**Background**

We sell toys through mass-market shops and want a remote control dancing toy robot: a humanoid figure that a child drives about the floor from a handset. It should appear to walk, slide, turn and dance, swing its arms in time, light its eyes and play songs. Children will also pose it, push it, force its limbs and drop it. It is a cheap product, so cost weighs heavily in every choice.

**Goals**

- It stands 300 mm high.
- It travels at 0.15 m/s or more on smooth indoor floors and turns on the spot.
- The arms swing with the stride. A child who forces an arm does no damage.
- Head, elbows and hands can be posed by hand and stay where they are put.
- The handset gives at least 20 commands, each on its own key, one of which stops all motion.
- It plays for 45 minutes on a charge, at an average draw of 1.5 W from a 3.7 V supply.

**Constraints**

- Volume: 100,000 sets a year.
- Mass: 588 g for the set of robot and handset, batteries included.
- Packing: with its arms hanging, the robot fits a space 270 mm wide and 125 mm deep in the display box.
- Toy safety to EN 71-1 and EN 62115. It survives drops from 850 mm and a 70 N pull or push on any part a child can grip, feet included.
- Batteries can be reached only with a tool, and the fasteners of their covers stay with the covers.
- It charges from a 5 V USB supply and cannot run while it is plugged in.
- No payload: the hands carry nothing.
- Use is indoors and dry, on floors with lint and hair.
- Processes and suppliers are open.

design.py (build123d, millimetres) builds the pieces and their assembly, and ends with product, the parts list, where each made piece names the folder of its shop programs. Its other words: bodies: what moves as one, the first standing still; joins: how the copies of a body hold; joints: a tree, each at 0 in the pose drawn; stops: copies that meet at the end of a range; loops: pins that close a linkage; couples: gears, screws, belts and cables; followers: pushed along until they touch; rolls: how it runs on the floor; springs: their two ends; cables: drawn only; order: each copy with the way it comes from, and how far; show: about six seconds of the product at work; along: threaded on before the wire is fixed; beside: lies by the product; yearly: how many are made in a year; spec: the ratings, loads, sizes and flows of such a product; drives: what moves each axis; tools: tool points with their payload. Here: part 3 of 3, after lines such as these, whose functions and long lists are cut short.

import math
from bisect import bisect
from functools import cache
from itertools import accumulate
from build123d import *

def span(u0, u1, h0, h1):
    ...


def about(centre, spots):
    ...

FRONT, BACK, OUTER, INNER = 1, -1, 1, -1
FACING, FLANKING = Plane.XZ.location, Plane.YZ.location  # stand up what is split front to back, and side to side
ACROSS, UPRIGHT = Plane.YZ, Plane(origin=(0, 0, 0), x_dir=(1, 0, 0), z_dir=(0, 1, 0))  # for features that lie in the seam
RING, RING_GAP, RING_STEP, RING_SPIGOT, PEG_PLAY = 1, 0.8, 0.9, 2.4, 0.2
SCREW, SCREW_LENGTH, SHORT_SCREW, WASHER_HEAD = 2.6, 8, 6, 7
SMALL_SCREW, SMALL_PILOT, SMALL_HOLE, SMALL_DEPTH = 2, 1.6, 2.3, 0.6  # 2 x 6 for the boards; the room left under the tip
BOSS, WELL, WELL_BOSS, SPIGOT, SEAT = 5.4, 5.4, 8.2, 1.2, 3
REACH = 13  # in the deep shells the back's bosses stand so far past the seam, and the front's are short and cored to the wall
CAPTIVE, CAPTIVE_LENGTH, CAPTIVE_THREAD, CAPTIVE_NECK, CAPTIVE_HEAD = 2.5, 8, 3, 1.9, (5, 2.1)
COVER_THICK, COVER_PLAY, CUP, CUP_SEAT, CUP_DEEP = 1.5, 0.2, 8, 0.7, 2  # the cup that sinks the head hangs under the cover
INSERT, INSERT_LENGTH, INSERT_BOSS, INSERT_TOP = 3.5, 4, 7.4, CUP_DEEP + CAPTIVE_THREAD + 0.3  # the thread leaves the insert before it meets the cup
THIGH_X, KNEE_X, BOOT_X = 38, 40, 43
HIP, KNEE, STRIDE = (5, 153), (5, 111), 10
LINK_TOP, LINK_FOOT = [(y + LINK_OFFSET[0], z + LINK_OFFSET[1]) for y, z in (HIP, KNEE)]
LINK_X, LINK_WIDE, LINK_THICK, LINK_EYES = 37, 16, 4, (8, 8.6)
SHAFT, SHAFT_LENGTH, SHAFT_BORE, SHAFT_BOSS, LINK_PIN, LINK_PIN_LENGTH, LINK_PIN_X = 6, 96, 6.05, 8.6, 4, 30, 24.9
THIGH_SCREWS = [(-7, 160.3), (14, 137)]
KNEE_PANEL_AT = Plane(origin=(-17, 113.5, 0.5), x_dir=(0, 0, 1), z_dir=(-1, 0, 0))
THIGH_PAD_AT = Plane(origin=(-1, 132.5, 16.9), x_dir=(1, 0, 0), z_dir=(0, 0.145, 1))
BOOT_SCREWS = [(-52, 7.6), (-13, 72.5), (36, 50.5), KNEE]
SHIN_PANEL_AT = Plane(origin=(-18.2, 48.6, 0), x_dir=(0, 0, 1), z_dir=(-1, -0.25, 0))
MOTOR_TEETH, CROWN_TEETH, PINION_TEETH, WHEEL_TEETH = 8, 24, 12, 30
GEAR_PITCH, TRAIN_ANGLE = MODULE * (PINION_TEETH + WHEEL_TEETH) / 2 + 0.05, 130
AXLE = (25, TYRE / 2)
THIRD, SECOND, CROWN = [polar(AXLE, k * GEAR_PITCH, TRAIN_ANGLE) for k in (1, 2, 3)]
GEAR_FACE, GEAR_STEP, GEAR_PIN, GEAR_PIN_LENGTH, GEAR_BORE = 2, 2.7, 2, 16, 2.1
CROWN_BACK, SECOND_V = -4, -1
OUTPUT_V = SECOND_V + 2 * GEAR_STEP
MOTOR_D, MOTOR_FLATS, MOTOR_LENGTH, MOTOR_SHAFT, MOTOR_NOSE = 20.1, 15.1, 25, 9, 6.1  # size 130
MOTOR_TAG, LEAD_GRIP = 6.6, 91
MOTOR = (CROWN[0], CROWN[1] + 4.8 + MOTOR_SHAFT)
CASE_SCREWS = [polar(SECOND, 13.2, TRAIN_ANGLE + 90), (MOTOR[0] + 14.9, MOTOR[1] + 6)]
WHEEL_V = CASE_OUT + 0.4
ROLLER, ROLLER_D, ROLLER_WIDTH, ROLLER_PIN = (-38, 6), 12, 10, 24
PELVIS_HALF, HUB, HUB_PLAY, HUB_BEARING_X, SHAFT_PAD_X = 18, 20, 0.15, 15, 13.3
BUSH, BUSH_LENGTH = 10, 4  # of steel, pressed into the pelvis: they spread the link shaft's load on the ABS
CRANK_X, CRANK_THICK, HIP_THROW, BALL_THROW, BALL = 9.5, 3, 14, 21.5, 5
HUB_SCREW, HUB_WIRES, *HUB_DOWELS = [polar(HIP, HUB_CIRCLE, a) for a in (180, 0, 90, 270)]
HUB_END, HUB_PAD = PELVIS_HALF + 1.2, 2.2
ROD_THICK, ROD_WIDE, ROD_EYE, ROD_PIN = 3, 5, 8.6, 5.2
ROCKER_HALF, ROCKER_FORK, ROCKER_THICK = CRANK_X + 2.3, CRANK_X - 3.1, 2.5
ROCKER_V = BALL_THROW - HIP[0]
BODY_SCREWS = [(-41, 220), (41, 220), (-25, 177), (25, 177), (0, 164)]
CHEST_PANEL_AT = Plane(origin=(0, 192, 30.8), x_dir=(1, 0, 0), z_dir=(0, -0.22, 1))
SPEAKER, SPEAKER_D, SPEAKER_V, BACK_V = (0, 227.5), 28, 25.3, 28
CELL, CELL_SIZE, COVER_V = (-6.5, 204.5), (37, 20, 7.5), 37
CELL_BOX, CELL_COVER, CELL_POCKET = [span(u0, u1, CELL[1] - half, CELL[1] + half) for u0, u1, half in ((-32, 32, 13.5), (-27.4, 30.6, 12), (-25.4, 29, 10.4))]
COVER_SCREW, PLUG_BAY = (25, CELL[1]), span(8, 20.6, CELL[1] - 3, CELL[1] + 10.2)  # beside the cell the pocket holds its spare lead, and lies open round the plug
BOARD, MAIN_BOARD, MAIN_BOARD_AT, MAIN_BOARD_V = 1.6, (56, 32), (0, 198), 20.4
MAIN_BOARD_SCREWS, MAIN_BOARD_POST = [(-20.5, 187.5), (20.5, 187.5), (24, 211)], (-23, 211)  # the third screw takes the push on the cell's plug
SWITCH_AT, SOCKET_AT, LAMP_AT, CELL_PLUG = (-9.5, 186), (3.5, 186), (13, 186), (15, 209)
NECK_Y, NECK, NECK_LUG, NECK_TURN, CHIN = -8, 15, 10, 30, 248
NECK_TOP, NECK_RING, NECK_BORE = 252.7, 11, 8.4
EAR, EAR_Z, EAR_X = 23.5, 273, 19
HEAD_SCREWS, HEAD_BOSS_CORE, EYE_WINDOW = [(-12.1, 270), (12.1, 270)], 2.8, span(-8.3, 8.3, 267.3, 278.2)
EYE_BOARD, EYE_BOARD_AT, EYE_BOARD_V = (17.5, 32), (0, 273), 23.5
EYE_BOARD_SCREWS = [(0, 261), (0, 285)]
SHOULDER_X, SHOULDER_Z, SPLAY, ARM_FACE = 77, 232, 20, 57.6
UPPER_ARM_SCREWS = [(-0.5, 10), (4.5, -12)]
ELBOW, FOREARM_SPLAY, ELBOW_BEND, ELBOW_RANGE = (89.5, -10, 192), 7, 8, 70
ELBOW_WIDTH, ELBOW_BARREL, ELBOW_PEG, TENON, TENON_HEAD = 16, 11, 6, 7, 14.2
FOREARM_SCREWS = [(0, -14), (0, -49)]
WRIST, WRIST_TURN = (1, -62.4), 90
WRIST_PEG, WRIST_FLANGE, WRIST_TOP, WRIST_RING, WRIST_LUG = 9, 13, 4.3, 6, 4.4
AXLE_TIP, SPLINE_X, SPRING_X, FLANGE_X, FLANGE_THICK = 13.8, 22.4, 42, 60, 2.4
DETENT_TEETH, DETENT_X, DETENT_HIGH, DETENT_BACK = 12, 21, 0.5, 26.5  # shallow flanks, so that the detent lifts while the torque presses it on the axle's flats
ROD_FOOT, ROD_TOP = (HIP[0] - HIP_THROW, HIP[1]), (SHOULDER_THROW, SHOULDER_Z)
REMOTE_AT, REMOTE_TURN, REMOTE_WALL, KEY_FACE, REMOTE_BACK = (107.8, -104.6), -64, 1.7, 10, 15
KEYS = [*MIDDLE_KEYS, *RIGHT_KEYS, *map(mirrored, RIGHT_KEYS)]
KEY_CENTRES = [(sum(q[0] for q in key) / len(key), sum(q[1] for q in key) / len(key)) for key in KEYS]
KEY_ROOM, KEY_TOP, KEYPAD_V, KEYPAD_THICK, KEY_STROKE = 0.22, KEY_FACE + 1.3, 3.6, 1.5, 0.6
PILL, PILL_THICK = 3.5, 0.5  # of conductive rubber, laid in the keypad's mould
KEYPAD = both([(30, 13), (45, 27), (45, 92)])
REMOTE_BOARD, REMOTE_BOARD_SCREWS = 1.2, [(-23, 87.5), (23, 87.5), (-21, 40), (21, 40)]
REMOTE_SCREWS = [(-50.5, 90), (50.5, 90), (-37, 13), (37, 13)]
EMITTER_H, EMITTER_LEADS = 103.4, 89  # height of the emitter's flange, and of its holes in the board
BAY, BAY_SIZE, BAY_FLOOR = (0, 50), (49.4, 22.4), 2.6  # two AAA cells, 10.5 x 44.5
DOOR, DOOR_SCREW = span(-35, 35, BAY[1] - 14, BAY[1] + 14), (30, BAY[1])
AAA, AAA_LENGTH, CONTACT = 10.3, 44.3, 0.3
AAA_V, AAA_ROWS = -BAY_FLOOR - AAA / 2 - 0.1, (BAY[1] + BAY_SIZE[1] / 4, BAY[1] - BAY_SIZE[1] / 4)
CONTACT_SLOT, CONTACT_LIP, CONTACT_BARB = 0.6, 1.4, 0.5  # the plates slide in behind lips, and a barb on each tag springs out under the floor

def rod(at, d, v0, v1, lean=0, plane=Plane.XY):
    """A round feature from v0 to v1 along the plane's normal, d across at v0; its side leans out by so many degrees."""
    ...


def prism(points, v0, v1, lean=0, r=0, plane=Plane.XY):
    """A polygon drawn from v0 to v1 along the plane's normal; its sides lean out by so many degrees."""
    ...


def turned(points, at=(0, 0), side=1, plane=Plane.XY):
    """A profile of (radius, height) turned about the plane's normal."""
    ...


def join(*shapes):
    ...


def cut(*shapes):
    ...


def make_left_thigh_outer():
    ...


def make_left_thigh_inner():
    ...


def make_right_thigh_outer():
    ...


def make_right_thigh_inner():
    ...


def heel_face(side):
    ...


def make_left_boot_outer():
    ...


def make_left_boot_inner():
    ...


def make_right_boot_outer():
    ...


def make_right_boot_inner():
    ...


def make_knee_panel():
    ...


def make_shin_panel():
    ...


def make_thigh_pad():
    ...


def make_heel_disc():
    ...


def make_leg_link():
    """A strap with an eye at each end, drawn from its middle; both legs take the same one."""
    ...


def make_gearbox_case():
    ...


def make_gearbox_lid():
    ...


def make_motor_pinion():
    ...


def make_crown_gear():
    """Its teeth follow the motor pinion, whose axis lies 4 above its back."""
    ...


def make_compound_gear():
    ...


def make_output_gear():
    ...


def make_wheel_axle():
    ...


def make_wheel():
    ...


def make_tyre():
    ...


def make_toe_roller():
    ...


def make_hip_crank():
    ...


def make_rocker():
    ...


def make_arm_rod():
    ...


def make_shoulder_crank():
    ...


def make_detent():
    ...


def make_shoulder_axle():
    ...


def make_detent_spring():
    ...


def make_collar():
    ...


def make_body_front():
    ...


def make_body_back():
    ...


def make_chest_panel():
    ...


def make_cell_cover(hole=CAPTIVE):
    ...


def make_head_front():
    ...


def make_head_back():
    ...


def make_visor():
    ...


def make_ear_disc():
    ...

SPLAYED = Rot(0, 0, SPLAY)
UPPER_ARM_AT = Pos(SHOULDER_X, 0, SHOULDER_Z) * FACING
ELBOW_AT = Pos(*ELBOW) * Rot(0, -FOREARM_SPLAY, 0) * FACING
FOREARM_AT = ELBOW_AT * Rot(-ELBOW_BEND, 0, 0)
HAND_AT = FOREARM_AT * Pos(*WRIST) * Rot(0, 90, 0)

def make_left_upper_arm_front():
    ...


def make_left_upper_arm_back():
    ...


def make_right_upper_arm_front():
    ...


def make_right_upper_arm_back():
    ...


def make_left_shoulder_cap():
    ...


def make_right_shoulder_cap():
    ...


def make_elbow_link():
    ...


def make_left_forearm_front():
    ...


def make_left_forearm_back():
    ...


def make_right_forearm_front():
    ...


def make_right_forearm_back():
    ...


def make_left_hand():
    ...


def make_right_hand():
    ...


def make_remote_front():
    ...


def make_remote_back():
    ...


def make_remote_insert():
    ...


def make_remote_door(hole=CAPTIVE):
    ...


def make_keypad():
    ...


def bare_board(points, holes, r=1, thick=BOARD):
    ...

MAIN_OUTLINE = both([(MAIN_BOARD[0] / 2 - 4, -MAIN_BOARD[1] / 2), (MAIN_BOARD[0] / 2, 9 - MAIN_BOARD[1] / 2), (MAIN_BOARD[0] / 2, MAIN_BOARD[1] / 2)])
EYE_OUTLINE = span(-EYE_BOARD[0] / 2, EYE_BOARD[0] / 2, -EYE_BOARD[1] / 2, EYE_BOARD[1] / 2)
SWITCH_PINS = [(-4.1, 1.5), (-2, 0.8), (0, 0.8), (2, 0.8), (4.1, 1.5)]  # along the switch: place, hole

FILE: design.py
# The boards' plugs, in each board's own plane
MAIN_PLUGS = {"left motor": (-24.4, 5), "right motor": (-24.4, -2.5), "speaker": (7.5, 12.8), "head": (-3, 12.8)}
EYE_PLUG, REMOTE_PLUG, PLUG_HIGH, CELL_PLUG_HIGH = (0, -6.3), (-34, 72), 4.2, 6


def make_main_board():
    switch = about(MAIN_BOARD_AT, [SWITCH_AT])[0]
    return bare_board(MAIN_OUTLINE, [*((at, SMALL_HOLE) for at in about(MAIN_BOARD_AT, MAIN_BOARD_SCREWS)), *(((switch[0] + u, switch[1]), d) for u, d in SWITCH_PINS)])


def make_eye_board():
    return bare_board(EYE_OUTLINE, [(at, SMALL_HOLE) for at in about(EYE_BOARD_AT, EYE_BOARD_SCREWS)])


def make_remote_board():
    return bare_board(KEYPAD, [*((at, SMALL_HOLE) for at in REMOTE_BOARD_SCREWS), *(((way * 1.27, EMITTER_LEADS), 0.9) for way in (1, -1))], 2, REMOTE_BOARD)


# ---------------------------------------------------------------- bought parts
def tapping_screw(d, length, washer=0):
    r, head = d / 2, 0.95 * d
    flange = [(washer / 2, 0), (washer / 2, 0.6), (head, 0.6)] if washer else [(head, 0)]
    with BuildPart() as screw:
        add(turned([(0, -length), (0.1 * d, -length), (r, 0.8 * d - length), (r, 0), *flange, (head, 0.48 * d), (0.64 * d, 0.83 * d), (0, 0.83 * d)]))
        cut(prism(span(-r, r, -0.3, 0.3), 0.42 * d, d), prism(span(-0.3, 0.3, -r, r), 0.42 * d, d))
    return screw.part


def make_captive_screw():
    """Its head bears on z = 0; the shank is relieved to the thread's core."""
    r, neck, head, high = CAPTIVE / 2, CAPTIVE_NECK / 2, CAPTIVE_HEAD[0] / 2, CAPTIVE_HEAD[1]
    top = CAPTIVE_THREAD - CAPTIVE_LENGTH
    with BuildPart() as screw:
        add(turned([(0, -CAPTIVE_LENGTH), (neck, -CAPTIVE_LENGTH), (r, 0.3 - CAPTIVE_LENGTH), (r, top), (neck, top), (neck, 0), (head, 0), (head, 0.9), (0.6 * head, high), (0, high)]))
        cut(prism(span(-r, r, -0.3, 0.3), 0.8, high), prism(span(-0.3, 0.3, -r, r), 0.8, high))
    return screw.part


def make_insert():
    with BuildPart() as insert:
        add(rod((0, 0), INSERT, 0, -INSERT_LENGTH))
        cut(rod((0, 0), CAPTIVE, 0, -INSERT_LENGTH))
    return insert.part


def make_shaft_bush():
    with BuildPart() as bush:
        add(rod((0, 0), BUSH, 0, BUSH_LENGTH))
        cut(rod((0, 0), SHAFT_BORE, 0, BUSH_LENGTH))
    return bush.part


def make_carbon_pill():
    with BuildPart() as pill:
        add(rod((0, 0), PILL, 0, PILL_THICK))
    return pill.part


def steel_pin(d, length):
    with BuildPart() as pin:
        Cylinder(d / 2, length, align=(Align.CENTER, Align.CENTER, Align.MIN))
        chamfer(pin.edges().filter_by(GeomType.CIRCLE), d / 10)
    return pin.part


def make_motor():
    """Size 130; its front lies on z = 0."""
    with BuildPart() as motor:
        for shrink, top, length in ((0, 0, 20), (1, -20, MOTOR_LENGTH - 20)):  # can and end cap
            with BuildSketch(Plane.XY.offset(top)):
                Circle((MOTOR_D - shrink) / 2)
                Rectangle(MOTOR_D + 1, MOTOR_FLATS - shrink, mode=Mode.INTERSECT)
            extrude(amount=-length)
        fillet(motor.faces().sort_by(Axis.Z)[-1].edges(), 0.9)
        join(rod((0, 0), MOTOR_NOSE, 0, 1.6), rod((0, 0), MOTOR_NOSE, -MOTOR_LENGTH, -MOTOR_LENGTH - 1.5))
        join(*[prism(span(u - 0.2, u + 0.2, -1, 1), -MOTOR_LENGTH, -MOTOR_LENGTH - 3) for u in (-MOTOR_TAG, MOTOR_TAG)])
        cut(rod((0, 0), GEAR_PIN + 0.04, -2.6, 2))
    return motor.part


def make_motor_shaft():
    with BuildPart() as shaft:
        add(rod((0, 0), GEAR_PIN, -2.5, MOTOR_SHAFT))
        chamfer(shaft.edges().group_by(Axis.Z)[-1], 0.2)
    return shaft.part


def o_ring(bore):
    with BuildPart() as ring:
        Torus((bore + RING) / 2, RING / 2)
    return ring.part


def make_speaker():
    """Its rim lies on z = 0 and its magnet points to -z."""
    r = SPEAKER_D / 2
    with BuildPart() as speaker:
        add(turned([(0, -1.2), (4.8, -2), (r - 2, -0.6), (r - 2, 0), (r, 0), (r, -1.1), (r - 2.3, -1.1), (r - 2.6, -3.1), (6.75, -3.1), (6.75, -5, 0.5), (0, -5)]))
        join(prism(span(-3, 3, -10.7, -7.2), -3.1, -3.7))  # solder tags
    return speaker.part


def make_cell():
    long, wide, thick = CELL_SIZE
    with BuildPart() as cell:
        Box(long - 4, wide, thick, align=(Align.CENTER, Align.CENTER, Align.MIN))
        fillet(cell.edges().filter_by(Axis.X), 2)
        join(prism(span(long / 2 - 2, long / 2 + 2, 1.5 - wide / 2, wide / 2 - 3.5), 1.5, thick - 1.5))  # protection board under tape
    return cell.part


def make_cell_pad():
    with BuildPart() as pad:
        Box(28, 16, COVER_V - BACK_V - 0.1 - CELL_SIZE[2], align=(Align.CENTER, Align.CENTER, Align.MIN))
    return pad.part


def make_switch_body():
    with BuildPart() as body:
        add(prism(span(-4.3, 4.3, -2.2, 2.2), 0, 4.5))
        cut(prism(span(-2.1, 2.1, -0.85, 0.85), 3.5, 4.5))
        join(*[prism(span(u - 0.15, u + 0.15, -d / 3, d / 3), 0, -3) for u, d in SWITCH_PINS])
    return body.part


def make_switch_lever():
    with BuildPart() as lever:
        add(prism(span(-2, 0, -0.75, 0.75), 3.55, 8.5))
    return lever.part


def make_emitter():
    """A 3 mm infrared LED along z, its legs bent over into the board."""
    drop, board = EMITTER_LEADS - EMITTER_H, KEYPAD_V
    with BuildPart() as led:
        add(turned([(0, -1), (1.9, -1), (1.9, 0), (1.5, 0), (1.5, 5.6, 1.4), (0, 5.6)]))
        for u in (-1.27, 1.27):
            join(prism(span(u - 0.25, u + 0.25, -0.25, 0.25), -1, drop), prism(span(u - 0.25, u + 0.25, -board, 0.25), drop + 0.25, drop - 0.25))
    return led.part


def make_aaa_cell():
    r = AAA / 2
    with BuildPart() as cell:
        add(turned([(0, 0), (r - 0.4, 0), (r, 0.5), (r, 42.6), (r - 0.4, 43.1), (1.85, 43.1), (1.85, AAA_LENGTH), (0, AAA_LENGTH)]))
    return cell.part


def cell_contact(pips, springs):
    """A plated contact plate for the bay's end, facing +z, with a pip for a plus pole and a conical spring, 7 high when free, for a minus pole."""
    spots, pitch = [*pips, *springs], BAY_SIZE[1] / 2
    gap, under = BAY_SIZE[0] - AAA_LENGTH - CONTACT - 0.6, 1.45 - BAY_FLOOR - AAA_V
    with BuildPart() as contact:
        add(prism(span(min(spots) - pitch / 2 + 0.5, max(spots) + pitch / 2 - 0.5, -5, 5), 0, CONTACT, r=1))
        join(prism(span(-1.1, 1.1, 4, 9.2), 0, CONTACT), prism([(under, 0), (under, -CONTACT_BARB), (under + 1.6, 0)], -0.6, 0.6, plane=ACROSS))  # tag and barb
        join(*[rod((u, 0), 4.5, CONTACT, CONTACT + 0.6, -30) for u in pips])
        join(*[turned([(3.4, CONTACT), (4, CONTACT), (1.4, gap + 0.3), (0.8, gap + 0.3)], (u, 0)) for u in springs])
    return contact.part


# ---------------------------------------------------------------- places
SIDES = {"left": 1, "right": -1}


def sided(place, side, flipped="x"):
    """A left-hand place, or its image on the right for a piece that is mirrored along its own x or z."""
    if side > 0:
        return place
    p, image = Plane(place), lambda v: Vector(-v.X, v.Y, v.Z)
    way = 1 if flipped == "x" else -1
    return Plane(image(p.origin), x_dir=image(p.x_dir) * -way, z_dir=image(p.z_dir) * way).location


def pair(place, flipped="x"):
    return [sided(place, side, flipped) for side in SIDES.values()]


def driven(frame, spots, v, way):
    """Screws whose heads bear at v and look along way."""
    return [frame * Pos(*at, v) * Rot(0 if way > 0 else 180, 0, 0) for at in spots]


def flank(x):
    return Pos(x, 0, 0) * FLANKING


def meshed(wheel_angle):
    """The angle of the gear whose pinion meshes with a wheel at that angle."""
    passed = (TRAIN_ANGLE - wheel_angle) * WHEEL_TEETH / 360
    return TRAIN_ANGLE + 180 - (0.5 - passed) % 1 * 360 / PINION_TEETH


THIGH_AT, BOOT_AT, HEAD_AT = flank(THIGH_X), flank(BOOT_X), Pos(0, NECK_Y, 0) * FACING
DRIVES_AT = [flank(side * BOOT_X) for side in SIDES.values()]  # both feet take the same gearbox
THIRD_ANGLE = meshed(TRAIN_ANGLE)
SECOND_ANGLE = meshed(THIRD_ANGLE)
CROWN_ANGLE = meshed(SECOND_ANGLE)
PINION_ANGLE = 180 / MOTOR_TEETH + (90 - CROWN_ANGLE) * CROWN_TEETH / MOTOR_TEETH
MOTOR_AT = Plane(origin=(*MOTOR, 0), x_dir=(1, 0, 0), z_dir=(0, -1, 0)).location
WHEELS_AT = [drive * place for drive in DRIVES_AT for way in (1, -1) for place in driven(Location(), [AXLE], way * WHEEL_V, way)]
SHOULDER_AT = flank(0) * Pos(0, SHOULDER_Z)
ROD_X = CRANK_X - CRANK_THICK / 2 - ROD_THICK / 2 - 0.2
ROD_AT = flank(ROD_X) * Pos(*ROD_FOOT) * Rot(0, 0, math.degrees(math.atan2(ROD_TOP[1] - ROD_FOOT[1], ROD_TOP[0] - ROD_FOOT[0])))
ROD_HEAD = CRANK_X - CRANK_THICK / 2 - ROD_THICK - 0.4
REMOTE_FRAME = Pos(*REMOTE_AT) * Rot(0, 0, REMOTE_TURN) * FACING
REARWARD, OVERTURNED = Rot(0, 180, 0), Rot(180, 0, 0)
MAIN_BOARD_PLACE = FACING * Pos(*MAIN_BOARD_AT, -MAIN_BOARD_V)
SWITCH_PLACE = FACING * Pos(*SWITCH_AT, -MAIN_BOARD_V) * OVERTURNED  # off: the lever stands over the common and the free pin


def bay_end(way, h):
    return REMOTE_FRAME * Plane(origin=(way * BAY_SIZE[0] / 2, h, AAA_V), x_dir=(0, -way, 0), z_dir=(-way, 0, 0)).location


def per_side(name, places):
    return {f"{word} {name}": [sided(place, side) for place in places] for word, side in SIDES.items()}


SCREWS = {
    "body": driven(FACING, BODY_SCREWS, REACH - SEAT, BACK), "head": driven(HEAD_AT, HEAD_SCREWS, -SEAT, BACK),
    **per_side("thigh", driven(THIGH_AT, THIGH_SCREWS, -SEAT, INNER)), **per_side("hub", driven(THIGH_AT, [HUB_SCREW], HUB_END - THIGH_X + HUB_PAD, OUTER)),
    **per_side("boot", driven(BOOT_AT, BOOT_SCREWS, -SEAT, INNER)), **{f"{word} gearbox": driven(drive, CASE_SCREWS, -SEAT, INNER) for word, drive in zip(SIDES, DRIVES_AT)},
    **per_side("upper arm", driven(UPPER_ARM_AT, UPPER_ARM_SCREWS, REACH - SEAT, BACK)), **per_side("forearm", driven(FOREARM_AT, FOREARM_SCREWS, -SEAT, BACK)),
    "remote": driven(REMOTE_FRAME, REMOTE_SCREWS, -SEAT, BACK),
}

COVERS = [(FACING, CELL_COVER, COVER_SCREW, COVER_V), (REMOTE_FRAME, DOOR, DOOR_SCREW, REMOTE_BACK - COVER_THICK)]  # frame, outline, screw, ledge
SHORT_SCREWS = {
    "main board": driven(FACING, MAIN_BOARD_SCREWS, BOARD - MAIN_BOARD_V, FRONT), "eye board": driven(HEAD_AT, EYE_BOARD_SCREWS, EYE_BOARD_V - BOARD, BACK),
    "remote board": driven(REMOTE_FRAME, REMOTE_BOARD_SCREWS, KEYPAD_V - REMOTE_BOARD, BACK),
}
PIVOT_SCREWS = {
    "rocker": driven(FACING, [(0, HIP[1])], ROCKER_V - ROCKER_THICK / 2 - 0.3, BACK), **per_side("axle", driven(SHOULDER_AT, [(0, 0)], AXLE_TIP, INNER)),
    **per_side("rod foot", driven(flank(0), [ROD_FOOT], ROD_HEAD, INNER)), **per_side("rod top", driven(flank(0), [ROD_TOP], ROD_HEAD, INNER)),
}


def copies(part, places):
    return [place * part for place in places]


def all_of(groups):
    return [place for group in groups.values() for place in group]


if __name__ == "__main__":
    heel_disc, single_end, pitch = make_heel_disc(), -1, BAY_SIZE[1] / 4
    assembly = Compound(children=[
        FACING * make_body_front(),  # Body front-1
        FACING * make_body_back(),  # Body back-1
        FACING * CHEST_PANEL_AT.location * make_chest_panel(),  # Chest panel-1
        FACING * Pos(*CELL, -COVER_V) * OVERTURNED * make_cell_cover(),  # Cell cover-1
        Location() * make_collar(),  # Collar-1
        HEAD_AT * make_head_front(),  # Head front-1
        HEAD_AT * make_head_back(),  # Head back-1
        HEAD_AT * make_visor(),  # Visor-1
        *copies(make_ear_disc(), pair(flank(EAR_X) * Pos(NECK_Y, EAR_Z))),  # Ear disc
        HEAD_AT * Pos(*EYE_BOARD_AT, EYE_BOARD_V - BOARD) * make_eye_board(),  # Eye board-1
        MAIN_BOARD_PLACE * make_main_board(),  # Main board-1
        SWITCH_PLACE * make_switch_body(),  # Power switch-1
        SWITCH_PLACE * make_switch_lever(),  # Power switch lever-1
        FACING * Pos(*SPEAKER, -SPEAKER_V) * REARWARD * make_speaker(),  # Speaker-1
        FACING * Pos(CELL[0] - 2, CELL[1], -BACK_V - 0.1 - CELL_SIZE[2]) * make_cell(),  # Lithium cell-1
        FACING * Pos(CELL[0] - 2, CELL[1], -COVER_V) * make_cell_pad(),  # Foam pad-1
        THIGH_AT * make_left_thigh_outer(),  # Left thigh outer-1
        THIGH_AT * make_left_thigh_inner(),  # Left thigh inner-1
        sided(THIGH_AT, -1, "z") * make_right_thigh_outer(),  # Right thigh outer-1
        sided(THIGH_AT, -1, "z") * make_right_thigh_inner(),  # Right thigh inner-1
        *copies(make_knee_panel(), pair(THIGH_AT * KNEE_PANEL_AT.location)),  # Knee panel
        *copies(make_thigh_pad(), pair(THIGH_AT * THIGH_PAD_AT.location)),  # Thigh pad
        BOOT_AT * make_left_boot_outer(),  # Left boot outer-1
        BOOT_AT * make_left_boot_inner(),  # Left boot inner-1
        sided(BOOT_AT, -1, "z") * make_right_boot_outer(),  # Right boot outer-1
        sided(BOOT_AT, -1, "z") * make_right_boot_inner(),  # Right boot inner-1
        *copies(make_shin_panel(), pair(BOOT_AT * SHIN_PANEL_AT.location)),  # Shin panel
        *copies(heel_disc, pair(BOOT_AT * heel_face(OUTER).offset(-0.8).location * Rot(0, 0, 25))),  # Heel disc
        *copies(heel_disc, pair(BOOT_AT * heel_face(INNER).offset(-0.8).location)),  # Inner heel disc
        *copies(make_leg_link(), [flank(side * LINK_X) * Pos(*LINK_FOOT) for side in SIDES.values()]),  # Leg link
        *copies(steel_pin(LINK_PIN, LINK_PIN_LENGTH), pair(flank(LINK_PIN_X) * Pos(*LINK_FOOT))),  # Link pin
        flank(-SHAFT_LENGTH / 2) * Pos(*HIP) * steel_pin(SHAFT, SHAFT_LENGTH),  # Hip shaft-1
        flank(-SHAFT_LENGTH / 2) * Pos(*LINK_TOP) * steel_pin(SHAFT, SHAFT_LENGTH),  # Link shaft-1
        *copies(make_shaft_bush(), pair(flank(SHAFT_PAD_X) * Pos(*LINK_TOP))),  # Shaft bush
        *copies(make_gearbox_case(), DRIVES_AT),  # Gearbox case
        *copies(make_gearbox_lid(), DRIVES_AT),  # Gearbox lid
        *copies(make_motor(), [drive * MOTOR_AT for drive in DRIVES_AT]),  # Motor
        *copies(make_motor_shaft(), [drive * MOTOR_AT for drive in DRIVES_AT]),  # Motor shaft
        *copies(make_motor_pinion(), [drive * MOTOR_AT * Pos(0, 0, MOTOR_SHAFT - 4.2) * Rot(0, 0, PINION_ANGLE) for drive in DRIVES_AT]),  # Motor pinion
        *copies(make_crown_gear(), [drive * Pos(*CROWN, CROWN_BACK) * Rot(0, 0, CROWN_ANGLE) for drive in DRIVES_AT]),  # Crown gear
        *copies(make_compound_gear(), [drive * place for drive in DRIVES_AT for place in (Pos(*SECOND, SECOND_V) * Rot(0, 0, SECOND_ANGLE), Pos(*THIRD, SECOND_V + GEAR_STEP) * Rot(0, 0, THIRD_ANGLE))]),  # Compound gear
        *copies(make_output_gear(), [drive * Pos(*AXLE, OUTPUT_V) * Rot(0, 0, TRAIN_ANGLE) for drive in DRIVES_AT]),  # Output gear
        *copies(steel_pin(GEAR_PIN, GEAR_PIN_LENGTH), [drive * Pos(*at, -GEAR_PIN_LENGTH / 2) for drive in DRIVES_AT for at in (CROWN, SECOND, THIRD)]),  # Gear pin
        *copies(make_wheel_axle(), [drive * Pos(*AXLE) for drive in DRIVES_AT]),  # Wheel axle
        *copies(make_wheel(), WHEELS_AT),  # Wheel
        *copies(make_tyre(), [place * Pos(0, 0, 1.4) for place in WHEELS_AT]),  # Tyre
        *copies(make_toe_roller(), [drive * Pos(*ROLLER) for drive in DRIVES_AT]),  # Toe roller
        *copies(steel_pin(GEAR_PIN, ROLLER_PIN), [drive * Pos(*ROLLER, -ROLLER_PIN / 2) for drive in DRIVES_AT]),  # Roller pin
        *copies(make_hip_crank(), [flank(side * CRANK_X) * Pos(*HIP) * Rot(90 - 90 * side, 0, 0) for side in SIDES.values()]),  # Hip crank
        FACING * Pos(0, HIP[1], ROCKER_V) * make_rocker(),  # Rocker-1
        *copies(make_arm_rod(), pair(ROD_AT, "z")),  # Arm rod
        *copies(make_shoulder_crank(), [SHOULDER_AT, SHOULDER_AT * Rot(180, 0, 0)]),  # Shoulder crank
        *copies(make_detent(), pair(SHOULDER_AT)),  # Detent
        *copies(make_detent_spring(), pair(SHOULDER_AT * Pos(0, 0, DETENT_BACK))),  # Detent spring
        *copies(make_shoulder_axle(), pair(SHOULDER_AT)),  # Shoulder axle
        UPPER_ARM_AT * make_left_upper_arm_front(),  # Left upper arm front-1
        UPPER_ARM_AT * make_left_upper_arm_back(),  # Left upper arm back-1
        sided(UPPER_ARM_AT, -1) * make_right_upper_arm_front(),  # Right upper arm front-1
        sided(UPPER_ARM_AT, -1) * make_right_upper_arm_back(),  # Right upper arm back-1
        UPPER_ARM_AT * SPLAYED * Rot(-90, 0, 0) * make_left_shoulder_cap(),  # Left shoulder cap-1
        sided(UPPER_ARM_AT * SPLAYED * Rot(-90, 0, 0), -1) * make_right_shoulder_cap(),  # Right shoulder cap-1
        *copies(make_elbow_link(), pair(ELBOW_AT * ACROSS.location, "z")),  # Elbow link
        FOREARM_AT * make_left_forearm_front(),  # Left forearm front-1
        FOREARM_AT * make_left_forearm_back(),  # Left forearm back-1
        sided(FOREARM_AT, -1) * make_right_forearm_front(),  # Right forearm front-1
        sided(FOREARM_AT, -1) * make_right_forearm_back(),  # Right forearm back-1
        HAND_AT * make_left_hand(),  # Left hand-1
        sided(HAND_AT, -1, "z") * make_right_hand(),  # Right hand-1
        Pos(0, NECK_Y, NECK_TOP + RING_STEP + RING / 2) * o_ring(NECK_RING),  # Neck ring-1
        *copies(o_ring(ELBOW_PEG), [sided(ELBOW_AT * ACROSS.location * Pos(0, 0, way * (ELBOW_WIDTH + RING_GAP) / 2), side) for side in SIDES.values() for way in (1, -1)]),  # Elbow ring
        *copies(o_ring(WRIST_RING), pair(HAND_AT * UPRIGHT.location * Pos(0, 0, WRIST_TOP + RING_STEP + RING / 2))),  # Wrist ring
        REMOTE_FRAME * make_remote_front(),  # Remote front-1
        REMOTE_FRAME * make_remote_back(),  # Remote back-1
        REMOTE_FRAME * make_remote_insert(),  # Remote insert-1
        REMOTE_FRAME * Pos(*BAY, COVER_THICK - REMOTE_BACK) * OVERTURNED * make_remote_door(),  # Remote door-1
        REMOTE_FRAME * Pos(0, 0, KEYPAD_V) * make_keypad(),  # Keypad-1
        *copies(make_carbon_pill(), [REMOTE_FRAME * Pos(*at, KEYPAD_V + KEY_STROKE) for at in KEY_CENTRES]),  # Carbon pill
        REMOTE_FRAME * Pos(0, 0, KEYPAD_V - REMOTE_BOARD) * make_remote_board(),  # Remote board-1
        REMOTE_FRAME * Pos(0, EMITTER_H) * UPRIGHT.location * make_emitter(),  # Infrared LED-1
        *copies(make_aaa_cell(), [bay_end(way, h) * Pos(0, 0, BAY_SIZE[0] - AAA_LENGTH - CONTACT - 0.6) for way, h in zip((1, -1), AAA_ROWS)]),  # AAA cell
        bay_end(single_end, AAA_ROWS[0]) * cell_contact([0], []),  # Plus contact-1
        bay_end(single_end, AAA_ROWS[1]) * cell_contact([], [0]),  # Minus contact-1
        bay_end(-single_end, BAY[1]) * cell_contact([pitch], [-pitch]),  # Bridge contact-1
        *copies(tapping_screw(SCREW, SCREW_LENGTH), all_of(SCREWS)),  # Screw
        *copies(tapping_screw(SMALL_SCREW, SHORT_SCREW), all_of(SHORT_SCREWS)),  # Short screw
        *copies(tapping_screw(SCREW, SHORT_SCREW, WASHER_HEAD), all_of(PIVOT_SCREWS)),  # Washer-head screw
        *copies(make_insert(), [place for frame, _, at, ledge in COVERS for place in driven(frame, [at], INSERT_TOP - ledge, BACK)]),  # Insert
        *copies(make_captive_screw(), [place for frame, _, at, ledge in COVERS for place in driven(frame, [at], CUP_SEAT - ledge, BACK)]),  # Captive screw
    ])


# ---------------------------------------------------------------- product
def moulded(material, finish, *names):
    return {name: {"folder": name.lower().replace(" ", "_"), "material": material, "finish": finish} for name in names}


def fastened(name, groups, key):
    first = sum(len(group) for group in list(groups.values())[:list(groups).index(key)])
    return [f"{name}-{first + k + 1}" for k in range(len(groups[key]))]


def screws(key):
    return fastened("Screw", SCREWS, key)


def short_screws(key):
    return fastened("Short screw", SHORT_SCREWS, key)


def pivot_screws(key):
    return fastened("Washer-head screw", PIVOT_SCREWS, key)


def spot(frame, *point):
    return list((frame * Pos(*point)).position)


def way_of(frame, *way):
    return list((frame * Pos(*way)).position - frame.position)


def hinge(name, on, moves, at, axis, **words):
    return {"name": name, "type": "hinge", "on": on, "moves": moves, "at": list(at), "axis": list(axis), **words}


def put(names, way=None, travel=60, **words):
    return {"put": [names] if isinstance(names, str) else names, **({"from": list(way), "travel": travel} if way else {}), **words}


def group(name, *steps):
    return {"group": name, "steps": list(steps)}


def hooked_in(name, frame, points, screw, ledge):
    """A battery cover goes in tongue first, and swings down."""
    turn = {"at": spot(frame, points[0][0], screw[1], -ledge - COVER_THICK), "axis": way_of(frame, 0, 1, 0), "angle": 25}
    return put(name, way_of(frame, math.cos(math.radians(30)), 0, -0.5), 30, turn=turn)


X, UP, AHEAD, BEHIND = (1, 0, 0), (0, 0, 1), (0, -1, 0), (0, 1, 0)
MOTOR_NAME = "small brushed DC motor 130, 6 V, 9100 rpm, knurled shaft, with suppression capacitors"
SWITCH_NAME = "slide switch SPDT, 8.6 x 4.4, 2 mm travel, lever 4"
WHITE, DARK, BLUE, NATURAL = "#f1f1f4 plastic", "#2a2c30 plastic", "#0d4fb8 plastic", "#e9e6da plastic"
SHELLS = [f"{side} {name}" for side in ("Left", "Right") for name in ("thigh outer", "thigh inner", "boot outer", "boot inner", "upper arm front", "upper arm back", "forearm front", "forearm back", "hand")]
pieces = {
    **moulded("ABS", WHITE, "Body front", "Body back", "Cell cover", "Head front", "Head back", *SHELLS, "Leg link", "Remote front", "Remote back", "Remote door"),
    **moulded("ABS", DARK, "Ear disc", "Thigh pad", "Heel disc", "Left shoulder cap", "Right shoulder cap", "Gearbox case", "Gearbox lid"),
    **moulded("ABS", BLUE, "Chest panel", "Knee panel", "Shin panel"), **moulded("ABS", "#6b6a68 plastic", "Collar"), **moulded("ABS", "#4b545e plastic", "Remote insert"),
    **moulded("ABS", NATURAL, "Wheel"), **moulded("acetal (POM)", DARK, "Elbow link"),
    **moulded("PC", "#0c0c0e plastic", "Visor"),  # smoked: it looks black, and passes infrared and the eyes' light
    **moulded("acetal (POM)", NATURAL, "Motor pinion", "Crown gear", "Compound gear", "Output gear", "Toe roller", "Hip crank", "Rocker", "Arm rod", "Shoulder crank", "Shoulder axle"),
    **moulded("PA6", NATURAL, "Detent"),  # slides dry on the acetal of crank and axle
    **moulded("TPE", "black rubber", "Tyre"), **moulded("silicone", "#1565b8 rubber", "Keypad"),
    "Inner heel disc": {"folder": "heel_disc", "material": "ABS", "finish": WHITE},
    "Wheel axle": {"folder": "wheel_axle", "material": "cold-heading steel C10C", "finish": "nickel"},
    "Detent spring": {"folder": "detent_spring", "material": "spring steel", "finish": "steel"},
    **{name: {"folder": name.lower().replace(" ", "_"), "material": "FR4", "finish": "green"} for name in ("Main board", "Eye board", "Remote board")},
    "Screw": {"bought": f"TAPPING {SCREW}x{SCREW_LENGTH}"}, "Short screw": {"bought": f"TAPPING {SMALL_SCREW}x{SHORT_SCREW}"},
    "Washer-head screw": {"bought": "washer-head tapping screw 2.6 x 6, head 7", "material": "steel", "finish": "zinc steel", "grams": 0.5, "threads": [{"male": True, "d": SCREW, "pitch": -1.17, "from": [0, 0, 0], "to": [0, 0, -SHORT_SCREW]}]},
    **{f"{name} ring": {"bought": f"ORING {bore}x{RING}"} for name, bore in (("Neck", NECK_RING), ("Elbow", ELBOW_PEG), ("Wrist", WRIST_RING))},
    "Gear pin": {"bought": f"ISO2338 {GEAR_PIN}x{GEAR_PIN_LENGTH}"}, "Roller pin": {"bought": f"ISO2338 {GEAR_PIN}x{ROLLER_PIN}"}, "Link pin": {"bought": f"ISO2338 {LINK_PIN}x{LINK_PIN_LENGTH}"},
    **{f"{use} shaft": {"bought": f"plated shaft {SHAFT} h9 x {SHAFT_LENGTH}, steel 42CrMo4 quenched and tempered, ends chamfered ({use.lower()})", "material": "steel 42CrMo4", "finish": "nickel", "grams": 21.3} for use in ("Hip", "Link")},
    "Captive screw": {"bought": f"captive pan head screw M{CAPTIVE} x {CAPTIVE_LENGTH}, thread {CAPTIVE_THREAD} long, cross recess", "material": "steel", "finish": "zinc steel", "grams": 0.45,
                      "threads": [{"male": True, "d": CAPTIVE, "pitch": 0.45, "from": [0, 0, CAPTIVE_THREAD - CAPTIVE_LENGTH], "to": [0, 0, -CAPTIVE_LENGTH]}]},
    "Insert": {"bought": f"INSERT M{CAPTIVE}x{INSERT_LENGTH}"},
    "Shaft bush": {"bought": f"plain steel bush, bore {SHAFT}, {BUSH} across, {BUSH_LENGTH} long", "material": "steel", "finish": "steel", "grams": 1.56},
    "Carbon pill": {"bought": f"conductive silicone contact pill {PILL} x {PILL_THICK}, carbon-filled, under 100 ohm", "material": "conductive silicone", "finish": "black rubber", "grams": 0.006},
    "Motor": {"bought": MOTOR_NAME, "material": "steel", "finish": "zinc steel", "grams": 17}, "Motor shaft": {"bought": MOTOR_NAME, "material": "steel", "finish": "steel", "grams": 0.3},
    "Power switch": {"bought": SWITCH_NAME, "material": "steel", "finish": "zinc steel", "grams": 0.4}, "Power switch lever": {"bought": SWITCH_NAME, "material": "pom", "finish": "black plastic", "grams": 0.04},
    "Speaker": {"bought": "mylar-cone toy loudspeaker, 28 across, 8 ohm, 0.5 W", "material": "steel", "finish": "zinc steel", "grams": 5.5},
    "Lithium cell": {"bought": "lithium polymer pouch battery 752035, 3.7 V, 0.4 Ah, 5C, with protection board, thermistor and plug", "material": "foil pouch, lithium polymer", "finish": "silver foil", "grams": 11},
    "Foam pad": {"bought": "self-adhesive foam pad 28 x 16 x 2", "material": "foam", "finish": "black foam", "grams": 0.1},
    "Infrared LED": {"bought": "infrared LED 3 mm, 940 nm, 100 mA", "material": "epoxy", "finish": "clear", "grams": 0.2}, "AAA cell": {"bought": "CELL AAA"},
    **{f"{name} contact": {"bought": f"AAA cell contact plate, {kind}", "material": "spring steel", "finish": "nickel", "grams": grams, **({"flexible": True} if "spring" in kind else {})}
       for name, kind, grams in (("Plus", "pip and barbed tag", 0.3), ("Minus", "conical spring and barbed tag", 0.5), ("Bridge", "pip, conical spring and barbed tag", 0.7))},
}

CONTACTS, PILLS = ["Plus contact-1", "Minus contact-1", "Bridge contact-1"], [f"Carbon pill-{k + 1}" for k in range(len(KEYS))]
bodies = {"body": [], "head": ["Head front-1", "Head back-1", "Visor-1", "Ear disc-1", "Ear disc-2", "Eye board-1", *screws("head"), *short_screws("eye board")], "rocker": ["Rocker-1"], "switch lever": ["Power switch lever-1"]}
joins = [["Chest panel-1", "Body front-1", "glue"], ["Collar-1", "Body front-1", "glue"], ["Visor-1", "Head front-1", "glue"], ["Speaker-1", "Body back-1", "glue"], ["Power switch-1", "Main board-1", "solder"], ["Foam pad-1", "Lithium cell-1", "glue"],
         ["Ear disc-1", "Head front-1", "glue"], ["Ear disc-2", "Head front-1", "glue"], ["Remote insert-1", "Remote front-1", "glue"], ["Infrared LED-1", "Remote board-1", "solder"],
         ["Insert-1", "Body back-1", "press"], ["Insert-2", "Remote back-1", "press"],  # pressed in hot
         ["Shaft bush-1", "Body front-1", "press"], ["Shaft bush-2", "Body front-1", "press"],
         *([name, "Remote back-1", "snap"] for name in CONTACTS), *(["Keypad-1", name, "overmould"] for name in PILLS)]
joints = [
    hinge("neck", "body", "head", (0, NECK_Y, CHIN), UP, range=[-NECK_TURN, NECK_TURN], holds_by=["Head front-1", "Neck ring-1"]),
    hinge("rocker", "body", "rocker", (0, -ROCKER_V, HIP[1]), BEHIND, range=[-21.6, 21.6]),
    {"name": "power", "type": "slide", "on": "body", "moves": "switch lever", "at": spot(SWITCH_PLACE, 0, 0, 4), "axis": way_of(SWITCH_PLACE, 1, 0, 0), "range": [0, 2], "holds_by": ["Power switch lever-1", "Power switch-1"]},
]
stops = [{"joint": "neck", "at": end, "between": ["Head front-1", "Collar-1"]} for end in (-NECK_TURN, NECK_TURN)]
loops, couples, followers, springs, drives, wheels, order, legs_on, arms_on = [], [], [], [], [], [], [], [], []

for k, (word, side) in enumerate(SIDES.items(), 1):
    Side, drive, outward, inward = word.capitalize(), DRIVES_AT[k - 1], (side, 0, 0), (-side, 0, 0)
    second, third, pins = f"Compound gear-{2 * k - 1}", f"Compound gear-{2 * k}", [f"Gear pin-{3 * k - n}" for n in (2, 1, 0)]
    two = (2 * k - 1, 2 * k)
    elbow_rings = [f"Elbow ring-{n}" for n in two]
    forearm_at, hand_at = sided(FOREARM_AT, side), sided(FOREARM_AT * Pos(*WRIST), side)
    rear = way_of(forearm_at, 0, 0, -1)
    bodies |= {
        f"{word} thigh": [f"{Side} thigh outer-1", f"{Side} thigh inner-1", f"Knee panel-{k}", f"Thigh pad-{k}", f"Hip crank-{k}", *screws(f"{word} thigh"), *screws(f"{word} hub"), *pivot_screws(f"{word} rod foot")],
        f"{word} boot": [f"{Side} boot outer-1", f"{Side} boot inner-1", f"Shin panel-{k}", f"Heel disc-{k}", f"Inner heel disc-{k}", f"Link pin-{k}", f"Roller pin-{k}", f"Gearbox case-{k}", f"Gearbox lid-{k}", f"Motor-{k}", *pins,
                         *screws(f"{word} boot"), *screws(f"{word} gearbox")],
        f"{word} link": [f"Leg link-{k}"], f"{word} roller": [f"Toe roller-{k}"],
        f"{word} wheels": [f"Wheel axle-{k}", f"Output gear-{k}", *(f"{name}-{n}" for n in two for name in ("Wheel", "Tyre"))],
        f"{word} third gear": [third], f"{word} second gear": [second], f"{word} crown gear": [f"Crown gear-{k}"], f"{word} rotor": [f"Motor shaft-{k}", f"Motor pinion-{k}"],
        f"{word} rod": [f"Arm rod-{k}"], f"{word} crank": [f"Shoulder crank-{k}", *pivot_screws(f"{word} rod top")], f"{word} detent": [f"Detent-{k}"],
        f"{word} upper arm": [f"{Side} upper arm front-1", f"{Side} upper arm back-1", f"{Side} shoulder cap-1", f"Shoulder axle-{k}", f"Detent spring-{k}", f"Elbow link-{k}", *elbow_rings, *screws(f"{word} upper arm"), *pivot_screws(f"{word} axle")],
        f"{word} forearm": [f"{Side} forearm front-1", f"{Side} forearm back-1", *screws(f"{word} forearm")], f"{word} hand": [f"{Side} hand-1", f"Wrist ring-{k}"],
    }
    joins += [[f"Knee panel-{k}", f"{Side} thigh outer-1", "glue"], [f"Thigh pad-{k}", f"{Side} thigh outer-1", "glue"], [f"Shin panel-{k}", f"{Side} boot outer-1", "glue"], [f"Heel disc-{k}", f"{Side} boot outer-1", "glue"],
              [f"Inner heel disc-{k}", f"{Side} boot inner-1", "glue"], [f"{Side} shoulder cap-1", f"{Side} upper arm front-1", "glue"], [f"Motor pinion-{k}", f"Motor shaft-{k}", "press"], [f"Output gear-{k}", f"Wheel axle-{k}", "press"],
              *([f"Wheel-{n}", f"Wheel axle-{k}", "press"] for n in two), *([f"Tyre-{n}", f"Wheel-{n}", "press"] for n in two)]  # the tyres are stretched on
    joints += [
        hinge(f"{word} hip", "body", f"{word} thigh", (side * THIGH_X, *HIP), X, range=[-STRIDE, STRIDE], holds_by="load"),  # the wheels' pull swings it
        hinge(f"{word} knee", f"{word} thigh", f"{word} boot", (side * KNEE_X, *KNEE), X, range=[-STRIDE, STRIDE]),
        hinge(f"{word} link", "body", f"{word} link", (side * LINK_X, *LINK_TOP), X, range=[-STRIDE, STRIDE]),
        *(hinge(f"{word} {name}", f"{word} boot", f"{word} {name}", spot(drive, *at), X) for name, at in (("wheels", AXLE), ("third gear", THIRD), ("second gear", SECOND), ("crown gear", CROWN), ("roller", ROLLER))),
        hinge(f"{word} rotor", f"{word} boot", f"{word} rotor", spot(drive, *MOTOR), (0, 0, -1)),
        hinge(f"{word} rod", f"{word} thigh", f"{word} rod", (side * ROD_X, *ROD_FOOT), X, range=[-10, 10.6]),
        hinge(f"{word} shoulder", "body", f"{word} crank", (side * CRANK_X, 0, SHOULDER_Z), X, range=[-19.5, 21.6]),
        hinge(f"{word} shoulder slip", f"{word} crank", f"{word} upper arm", (side * ARM_FACE, 0, SHOULDER_Z), X, holds_by=[f"Detent-{k}", f"Shoulder crank-{k}"]),
        {"name": f"{word} detent", "type": "slide", "on": f"{word} upper arm", "moves": f"{word} detent", "at": [side * DETENT_BACK, 0, SHOULDER_Z], "axis": list(outward), "range": [0, DETENT_HIGH + 0.1]},
        hinge(f"{word} elbow", f"{word} upper arm", f"{word} forearm", spot(forearm_at, 0, 0, 0), way_of(forearm_at, -1, 0, 0), range=[-ELBOW_BEND, ELBOW_RANGE - ELBOW_BEND], holds_by=[elbow_rings[0], f"{Side} forearm front-1"]),
        hinge(f"{word} wrist", f"{word} forearm", f"{word} hand", spot(hand_at, 0, 0, 0), way_of(hand_at, 0, 1, 0), range=[-WRIST_TURN, WRIST_TURN], holds_by=[f"Wrist ring-{k}", f"{Side} forearm front-1"]),
    ]
    stops += [{"joint": f"{word} hip", "at": end, "between": [f"{Side} thigh inner-1", "Link shaft-1"]} for end in (-STRIDE, STRIDE)]
    stops += [{"joint": f"{word} wrist", "at": end, "between": [f"{Side} hand-1", f"{Side} forearm front-1"]} for end in (-WRIST_TURN, WRIST_TURN)]
    stops += [{"joint": f"{word} elbow", "at": -ELBOW_BEND, "between": [f"Elbow link-{k}", f"{Side} forearm back-1"]}]
    loops += [{"between": [f"{word} link", f"{word} boot"], "at": [side * LINK_X, *LINK_FOOT], "axis": list(X)},
              {"between": [f"{word} rod", f"{word} crank"], "at": [side * ROD_X, *ROD_TOP], "axis": list(X)},
              {"between": ["rocker", f"{word} thigh"], "type": "slot", "at": [side * CRANK_X, -ROCKER_V, HIP[1]], "axis": list(BEHIND), "along": [side * BALL_THROW, CRANK_X * 1.03, 0]}]
    stage = -WHEEL_TEETH / PINION_TEETH
    couples += [{"follows": f"{word} third gear", "drive": f"{word} wheels", "ratio": stage, "between": [third, f"Output gear-{k}"]},
                {"follows": f"{word} second gear", "drive": f"{word} third gear", "ratio": stage, "between": [second, third]},
                {"follows": f"{word} crown gear", "drive": f"{word} second gear", "ratio": stage, "between": [f"Crown gear-{k}", second]},
                {"follows": f"{word} rotor", "drive": f"{word} crown gear", "ratio": -CROWN_TEETH / MOTOR_TEETH, "between": [f"Motor pinion-{k}", f"Crown gear-{k}"]}]
    followers += [{"joint": f"{word} detent", "between": [f"Detent-{k}", f"Shoulder crank-{k}"], "toward": -1}]
    springs += [{"copy": f"Detent spring-{k}", "from": [f"{word} detent", [side * DETENT_BACK, 0, SHOULDER_Z]], "to": [f"{word} upper arm", [side * SPRING_X, 0, SHOULDER_Z]]}]
    # On 3.7 V the motor gives 5600 rpm and 1.2 mN m at stall; through 46.9:1 at 65% the wheels get 120 rpm (0.175 m/s) and 37 mN m.
    drives += [{"joint": f"{word} wheels", "by": [f"Motor-{k}", f"Motor shaft-{k}"], "rated": 0.015, "peak": 0.037, "speed": 715}]
    wheels += [[f"{word} wheels", *(f"Tyre-{n}" for n in two)], [f"{word} roller", f"Toe roller-{k}"]]
    order += [
        group(f"{word} motor", put([f"Motor-{k}", f"Motor shaft-{k}"]), put(f"Motor pinion-{k}", (0, 0, -1), 10)),
        group(f"{word} axle", put(f"Wheel axle-{k}"), put(f"Output gear-{k}", X, 25)),
        *(group(f"wheel {n}", put(f"Wheel-{n}"), put(f"Tyre-{n}", (way, 0, 0), 12)) for n, way in zip(two, (1, -1))),
        group(f"{word} gearbox", put(f"Gearbox lid-{k}"), put(pins, X, 25), put(f"Crown gear-{k}", X, 25), put(f"@{word} motor", X, 25), put(second, X, 25), put(third, X, 25), put(f"@{word} axle", X, 35),
              put(f"Gearbox case-{k}", X, 25), put(screws(f"{word} gearbox"), (-1, 0, 0), 25), *(put(f"@wheel {n}", (way, 0, 0), 15) for n, way in zip(two, (1, -1)))),
        # The leg is stacked on its outer halves, and the motor's lead, soldered and plugged beforehand, is laid in while they are open.
        group(f"{word} leg", put(f"{Side} boot outer-1"), put([f"Roller pin-{k}", f"Link pin-{k}"], inward, 45), put(f"Toe roller-{k}", inward, 30), put(f"@{word} gearbox", inward, 45), put(f"Shin panel-{k}", inward, 25),
              put(f"{Side} thigh outer-1", inward, 45), put(f"Leg link-{k}", inward, 35), put(f"Knee panel-{k}", inward, 30), put(f"{Side} thigh inner-1", inward, 30), put(screws(f"{word} thigh"), inward, 45),
              put(f"{Side} boot inner-1", inward, 50), put(screws(f"{word} boot"), inward, 50), put(f"Heel disc-{k}", outward, 10), put(f"Inner heel disc-{k}", inward, 10)),
        group(f"{word} elbow", put(f"Elbow link-{k}"), *(put(ring, way_of(forearm_at, way * side, 0, 0), 6) for ring, way in zip(elbow_rings, (1, -1)))),
        group(f"{word} hand", put(f"{Side} hand-1"), put(f"Wrist ring-{k}", way_of(forearm_at, 0, 1, 0), 5)),
        group(f"{word} forearm", put(f"{Side} forearm front-1"), put(f"@{word} hand", rear, 35), put(f"@{word} elbow", rear, 35), put(f"{Side} forearm back-1", rear, 55), put(screws(f"{word} forearm"), rear, 50)),
        group(f"{word} linkage", put(f"Shoulder axle-{k}"), put(f"Detent spring-{k}", inward, 35), put(f"Detent-{k}", inward, 20), put(f"Shoulder crank-{k}", inward, 20), put(pivot_screws(f"{word} axle"), inward, 20),
              put(f"Arm rod-{k}", inward, 15), put(pivot_screws(f"{word} rod top"), inward, 15), put(f"Hip crank-{k}", outward, 15), put(pivot_screws(f"{word} rod foot"), inward, 15)),
    ]
    legs_on += [put(f"@{word} leg", outward, 45), put(screws(f"{word} hub"), outward, 45), put(f"Thigh pad-{k}", outward, 10)]
    arms_on += [put(f"{Side} upper arm front-1", AHEAD, 40), put(f"@{word} forearm", BEHIND, 50), put(f"{Side} upper arm back-1", BEHIND, 60), put(screws(f"{word} upper arm"), BEHIND, 55),
                put(f"{Side} shoulder cap-1", way_of(sided(UPPER_ARM_AT * SPLAYED, side), 0, 1, 0), 35)]

KEYS_SIDE, BAY_SIDE = way_of(REMOTE_FRAME, 0, 0, 1), way_of(REMOTE_FRAME, 0, 0, -1)
order += [
    group("collar", put("Collar-1"), put("Neck ring-1", UP, 20)),
    group("head", put("Head front-1"), put("Visor-1", AHEAD, 30), put("Eye board-1", BEHIND, 35), put(short_screws("eye board"), BEHIND, 40), put("@collar", path=[[0, 8, 0], [0, 0, -30]]),
          put("Head back-1", path=[[0, 4, 0], [0, 0, 60]]), put(screws("head"), BEHIND, 45), put("Ear disc-1", X, 10), put("Ear disc-2", (-1, 0, 0), 10)),
    group("main board", put("Main board-1"), put(["Power switch-1", "Power switch lever-1"], BEHIND, 10)),
    group("back", put("Body back-1"), put("Insert-1", BEHIND, 15), put("Speaker-1", AHEAD, 35), put("@main board", AHEAD, 40), put(short_screws("main board"), AHEAD, 40)),
    put("Body front-1"), put("Chest panel-1", AHEAD, 15), put("Shaft bush-1", X, 15), put("Shaft bush-2", (-1, 0, 0), 15), put("Rocker-1", BEHIND, 30), put(pivot_screws("rocker"), BEHIND, 30), put("Link shaft-1", X, 90),
    put("@left linkage", BEHIND, 50), put("@right linkage", BEHIND, 50), put("Hip shaft-1", X, 90), *legs_on, put("@head", AHEAD, 80), put("@back", BEHIND, 70), put(screws("body"), BEHIND, 60), *arms_on,
    put("Lithium cell-1", BEHIND, 20), put("Foam pad-1", BEHIND, 10), hooked_in("Cell cover-1", *COVERS[0]), put("Captive screw-1", BEHIND, 15),
    group("keypad", put(PILLS), put("Keypad-1", KEYS_SIDE, 10)),
    group("remote board", put("Remote board-1"), put("Infrared LED-1", BAY_SIDE, 12)),
    group("remote back", put("Remote back-1"), put("Insert-2", BAY_SIDE, 15), put(CONTACTS, BAY_SIDE, 25)),
    group("remote", put("Remote front-1"), put("Remote insert-1", KEYS_SIDE, 15), put("@keypad", BAY_SIDE, 20), put("@remote board", BAY_SIDE, 15), put(short_screws("remote board"), BAY_SIDE, 20), put("@remote back", BAY_SIDE, 15),
          put(screws("remote"), BAY_SIDE, 25), put(["AAA cell-1", "AAA cell-2"], BAY_SIDE, 20), hooked_in("Remote door-1", *COVERS[1]), put("Captive screw-2", BAY_SIDE, 12)),
    put("@remote", UP, 120),
]


def wire(d, colour, *through):
    return {"d": d, "finish": f"{colour} plastic", "through": [[body, list(at), list(way)] for body, at, way in through]}


def main_plug(name, u=0, h=0):
    return (MAIN_PLUGS[name][0] + u, MAIN_BOARD_V - BOARD - PLUG_HIGH, MAIN_BOARD_AT[1] + MAIN_PLUGS[name][1] + h)


def motor_wire(word, side, pole):
    """26 AWG, down through the hip crank's slot, behind the link and past the knee, with a slack bow at hip and knee."""
    body, thigh, boot, beside, down, out = "body", f"{word} thigh", f"{word} boot", pole * 0.6, (0, 0, -1), (side, 0, 0)
    hole, start = (HUB_WIRES[0], HUB_WIRES[1] + beside), main_plug(f"{word} motor", h=pole * 0.75)
    spare = [(body, (-19, -2, start[2] - 3), (1, 0, -0.3)), (body, (-13, 9, start[2] - 8), (0.5, 1, -0.5))]
    across = (body, (4, 15 + beside, 180), (0.2, 0, -1)) if side > 0 else (body, (-8, 15 + beside, 176), (0.3, 0, -1))
    return wire(1, "red" if pole > 0 else "black", (body, start, AHEAD), *spare, across, (body, (side * 6.2, 18 + beside, 165), (0, 0, -1)), (body, (side * (3 - beside), 15, 157), (0, -0.6, -1)),
                (thigh, (side * (CRANK_X - 2), *hole), out), (thigh, (side * (HUB_END + 4), *hole), out),
                (thigh, (side * 30, 11 + beside, 147), (side * 0.4, -0.3, -1)), (thigh, (side * 35, 5 + beside, 137), (side * 0.5, -0.4, -1)), (thigh, (side * 41 + beside, -1, 123), (side * 0.2, -0.2, -1)),
                (thigh, (side * 43 + beside, -1.8, 109), down), (boot, (side * 44 + beside, 0.5, 100), (0, 0.5, -1)), (boot, (side * (BOOT_X + 1.25) + beside, MOTOR[0], LEAD_GRIP), down),
                (boot, (side * BOOT_X, MOTOR[0] + pole * MOTOR_TAG, MOTOR[1] + MOTOR_LENGTH + 3), down))


def head_wire(colour, k):
    """Pin 3 + k at both ends. The two plugs face each other, so the lead makes half a turn on its way up to the neck; its spare length hangs ahead of the rods."""
    beside = 1.1 * k
    return wire(0.7, colour, ("body", main_plug("head", u=1.5 * k), AHEAD), ("body", (0.8 * k, 3, 207), (0, -1, -0.8)), ("body", (beside, -14, 191), AHEAD), ("body", (beside, -22, 205), UP),
                ("body", (0, beside - 14, 228), (0, 0.45, 1)), ("body", (-beside, NECK_Y, CHIN + 3), UP), ("head", (-beside, NECK_Y - 2, EYE_BOARD_AT[1] - 9), (0, -0.6, 1)),
                ("head", (EYE_PLUG[0] - 1.5 * k, NECK_Y - EYE_BOARD_V + BOARD + PLUG_HIGH, EYE_BOARD_AT[1] + EYE_PLUG[1]), AHEAD))

def cell_wire(colour, k):
    """30 long, so that the cell lies outside while it is plugged in; the spare length curls in the pocket beside it."""
    end = CELL[0] + CELL_SIZE[0] / 2
    return wire(0.8, colour, ("body", (end, 30.5 + k, CELL[1] - 3), X), ("body", (end + 4, 31 + k, CELL[1] - 7.5), (1, 0, -0.5)), ("body", (end + 8, 32 + k, CELL[1] - 5), (0, 0.3, 1)),
                ("body", (CELL_PLUG[0] + 3.5, 35, CELL_PLUG[1] - 2 + 2 * k), (-0.6, 0.2, 1)), ("body", (CELL_PLUG[0], 31.5, CELL_PLUG[1] + 2 * k), AHEAD), ("body", (CELL_PLUG[0], MAIN_BOARD_V + CELL_PLUG_HIGH, CELL_PLUG[1] + 2 * k), AHEAD))


def remote_wire(colour, h, pin):
    places = [((-BAY_SIZE[0] / 2, h, AAA_V + 8.7), (-1, 0, 0)), ((-44 - pin * 2, h + 12, -3), (0, 1, -0.2)), ((-39, 86 + pin, -6 - pin), (1, 0, 0)), ((REMOTE_PLUG[0] - pin * 0.5, 78, -6 - pin), (0, -1, 0)),
              ((REMOTE_PLUG[0] - pin * 0.5, REMOTE_PLUG[1], KEYPAD_V - REMOTE_BOARD - 2.9), (0, 0, 1))]
    return wire(0.8, colour, *(("body", spot(REMOTE_FRAME, *at), way_of(REMOTE_FRAME, *way)) for at, way in places))


# Supply: the cell (3.7 V, 2 A at most, protected) reaches the main board by a three-wire lead with its thermistor; USB (5 V, 0.3 A) charges it,
#   and holds the controller in reset while it is plugged in, so that the robot can't run on its lead.
#   The slide switch opens a MOSFET that cuts the switched rail (3.0 to 4.2 V, 1.2 A), and with it both motors; the remote's stop key opens both bridges.
#   Switched rail: two bridges of four MOSFETs (4 A) -> a pair to each motor (0.31 A stalled); one MOSFET -> a pair to the speaker (0.3 A);
#   five wires through the neck -> both eye lamps (7 mA each) and the infrared receiver. A 3 V regulator (20 mA) feeds the controller and the sound memory.
#   Remote: two AAA cells (3 V, 70 mA pulses) -> a pair from the contacts to its board.
# The leads of motors, head and remote have a bow of spare length, so that they are plugged in while the back shell is held 50 off.
cables = [
    *(motor_wire(word, side, pole) for word, side in SIDES.items() for pole in (1, -1)),
    *(head_wire(colour, k) for k, colour in enumerate(("blue", "white", "red", "black", "yellow"), -2)),
    *(wire(0.8, "white", ("body", main_plug("speaker", u=pole * 0.5), AHEAD), ("body", (5 + pole, 12, 215), (-0.5, 0, 1)), ("body", (pole * 2, SPEAKER_V - 3.7, SPEAKER[1] - 9), BEHIND)) for pole in (1, -1)),
    *(cell_wire(colour, k) for k, colour in enumerate(("yellow", "black", "red"), -1)),
    remote_wire("red", AAA_ROWS[0], -1), remote_wire("black", AAA_ROWS[1], 1),
]

STEP = 2 * (HIP[1] - KNEE[1]) * math.sin(math.radians(STRIDE))  # what the body gains while one boot rolls past the other


def rolled(left, right, seconds):
    return {"move": {"roll": (left + right) / 2 * STEP, "left hip": (right - left) * STRIDE}, "seconds": seconds}


show = [
    {"move": {"neck": 20, "left elbow": 55, "right elbow": 55, "left wrist": 60, "right wrist": -60}, "seconds": 1},
    {"move": {"power": 2}, "seconds": 0.2}, {"light": True, "seconds": 0.3},
    rolled(1, 0, 0.3), *(rolled(left, right, 0.5) for left, right in ((1, 2), (3, 2), (3, 4), (5, 4), (5, 6), (7, 6))), rolled(7, 7, 0.3), rolled(0, 0, 1.2),
]

product = {
    "name": "Remote-controlled dancing toy robot", "yearly": 100000, "pieces": pieces, "bodies": bodies, "joins": joins, "joints": joints, "stops": stops, "loops": loops, "couples": couples,
    "followers": followers, "springs": springs, "drives": drives, "cables": cables, "order": order,
    "beside": ["Remote front-1", "Remote back-1"],
    "tools": [{"on": f"{word.capitalize()} hand-1", "at": spot(sided(HAND_AT, side, "z"), -6, -27, -side * 15), "payload_kg": 0} for word, side in SIDES.items()],  # the hands hold nothing
    "rolls": {"along": list(AHEAD), "wheels": wheels},
    "show": show,
    "spec": {"grams": 588, "size": [None, None, 300], "volts": 3.7, "watts": 1.5, "run_hours": 0.75, "use": "toy", "drop_mm": 850},
}
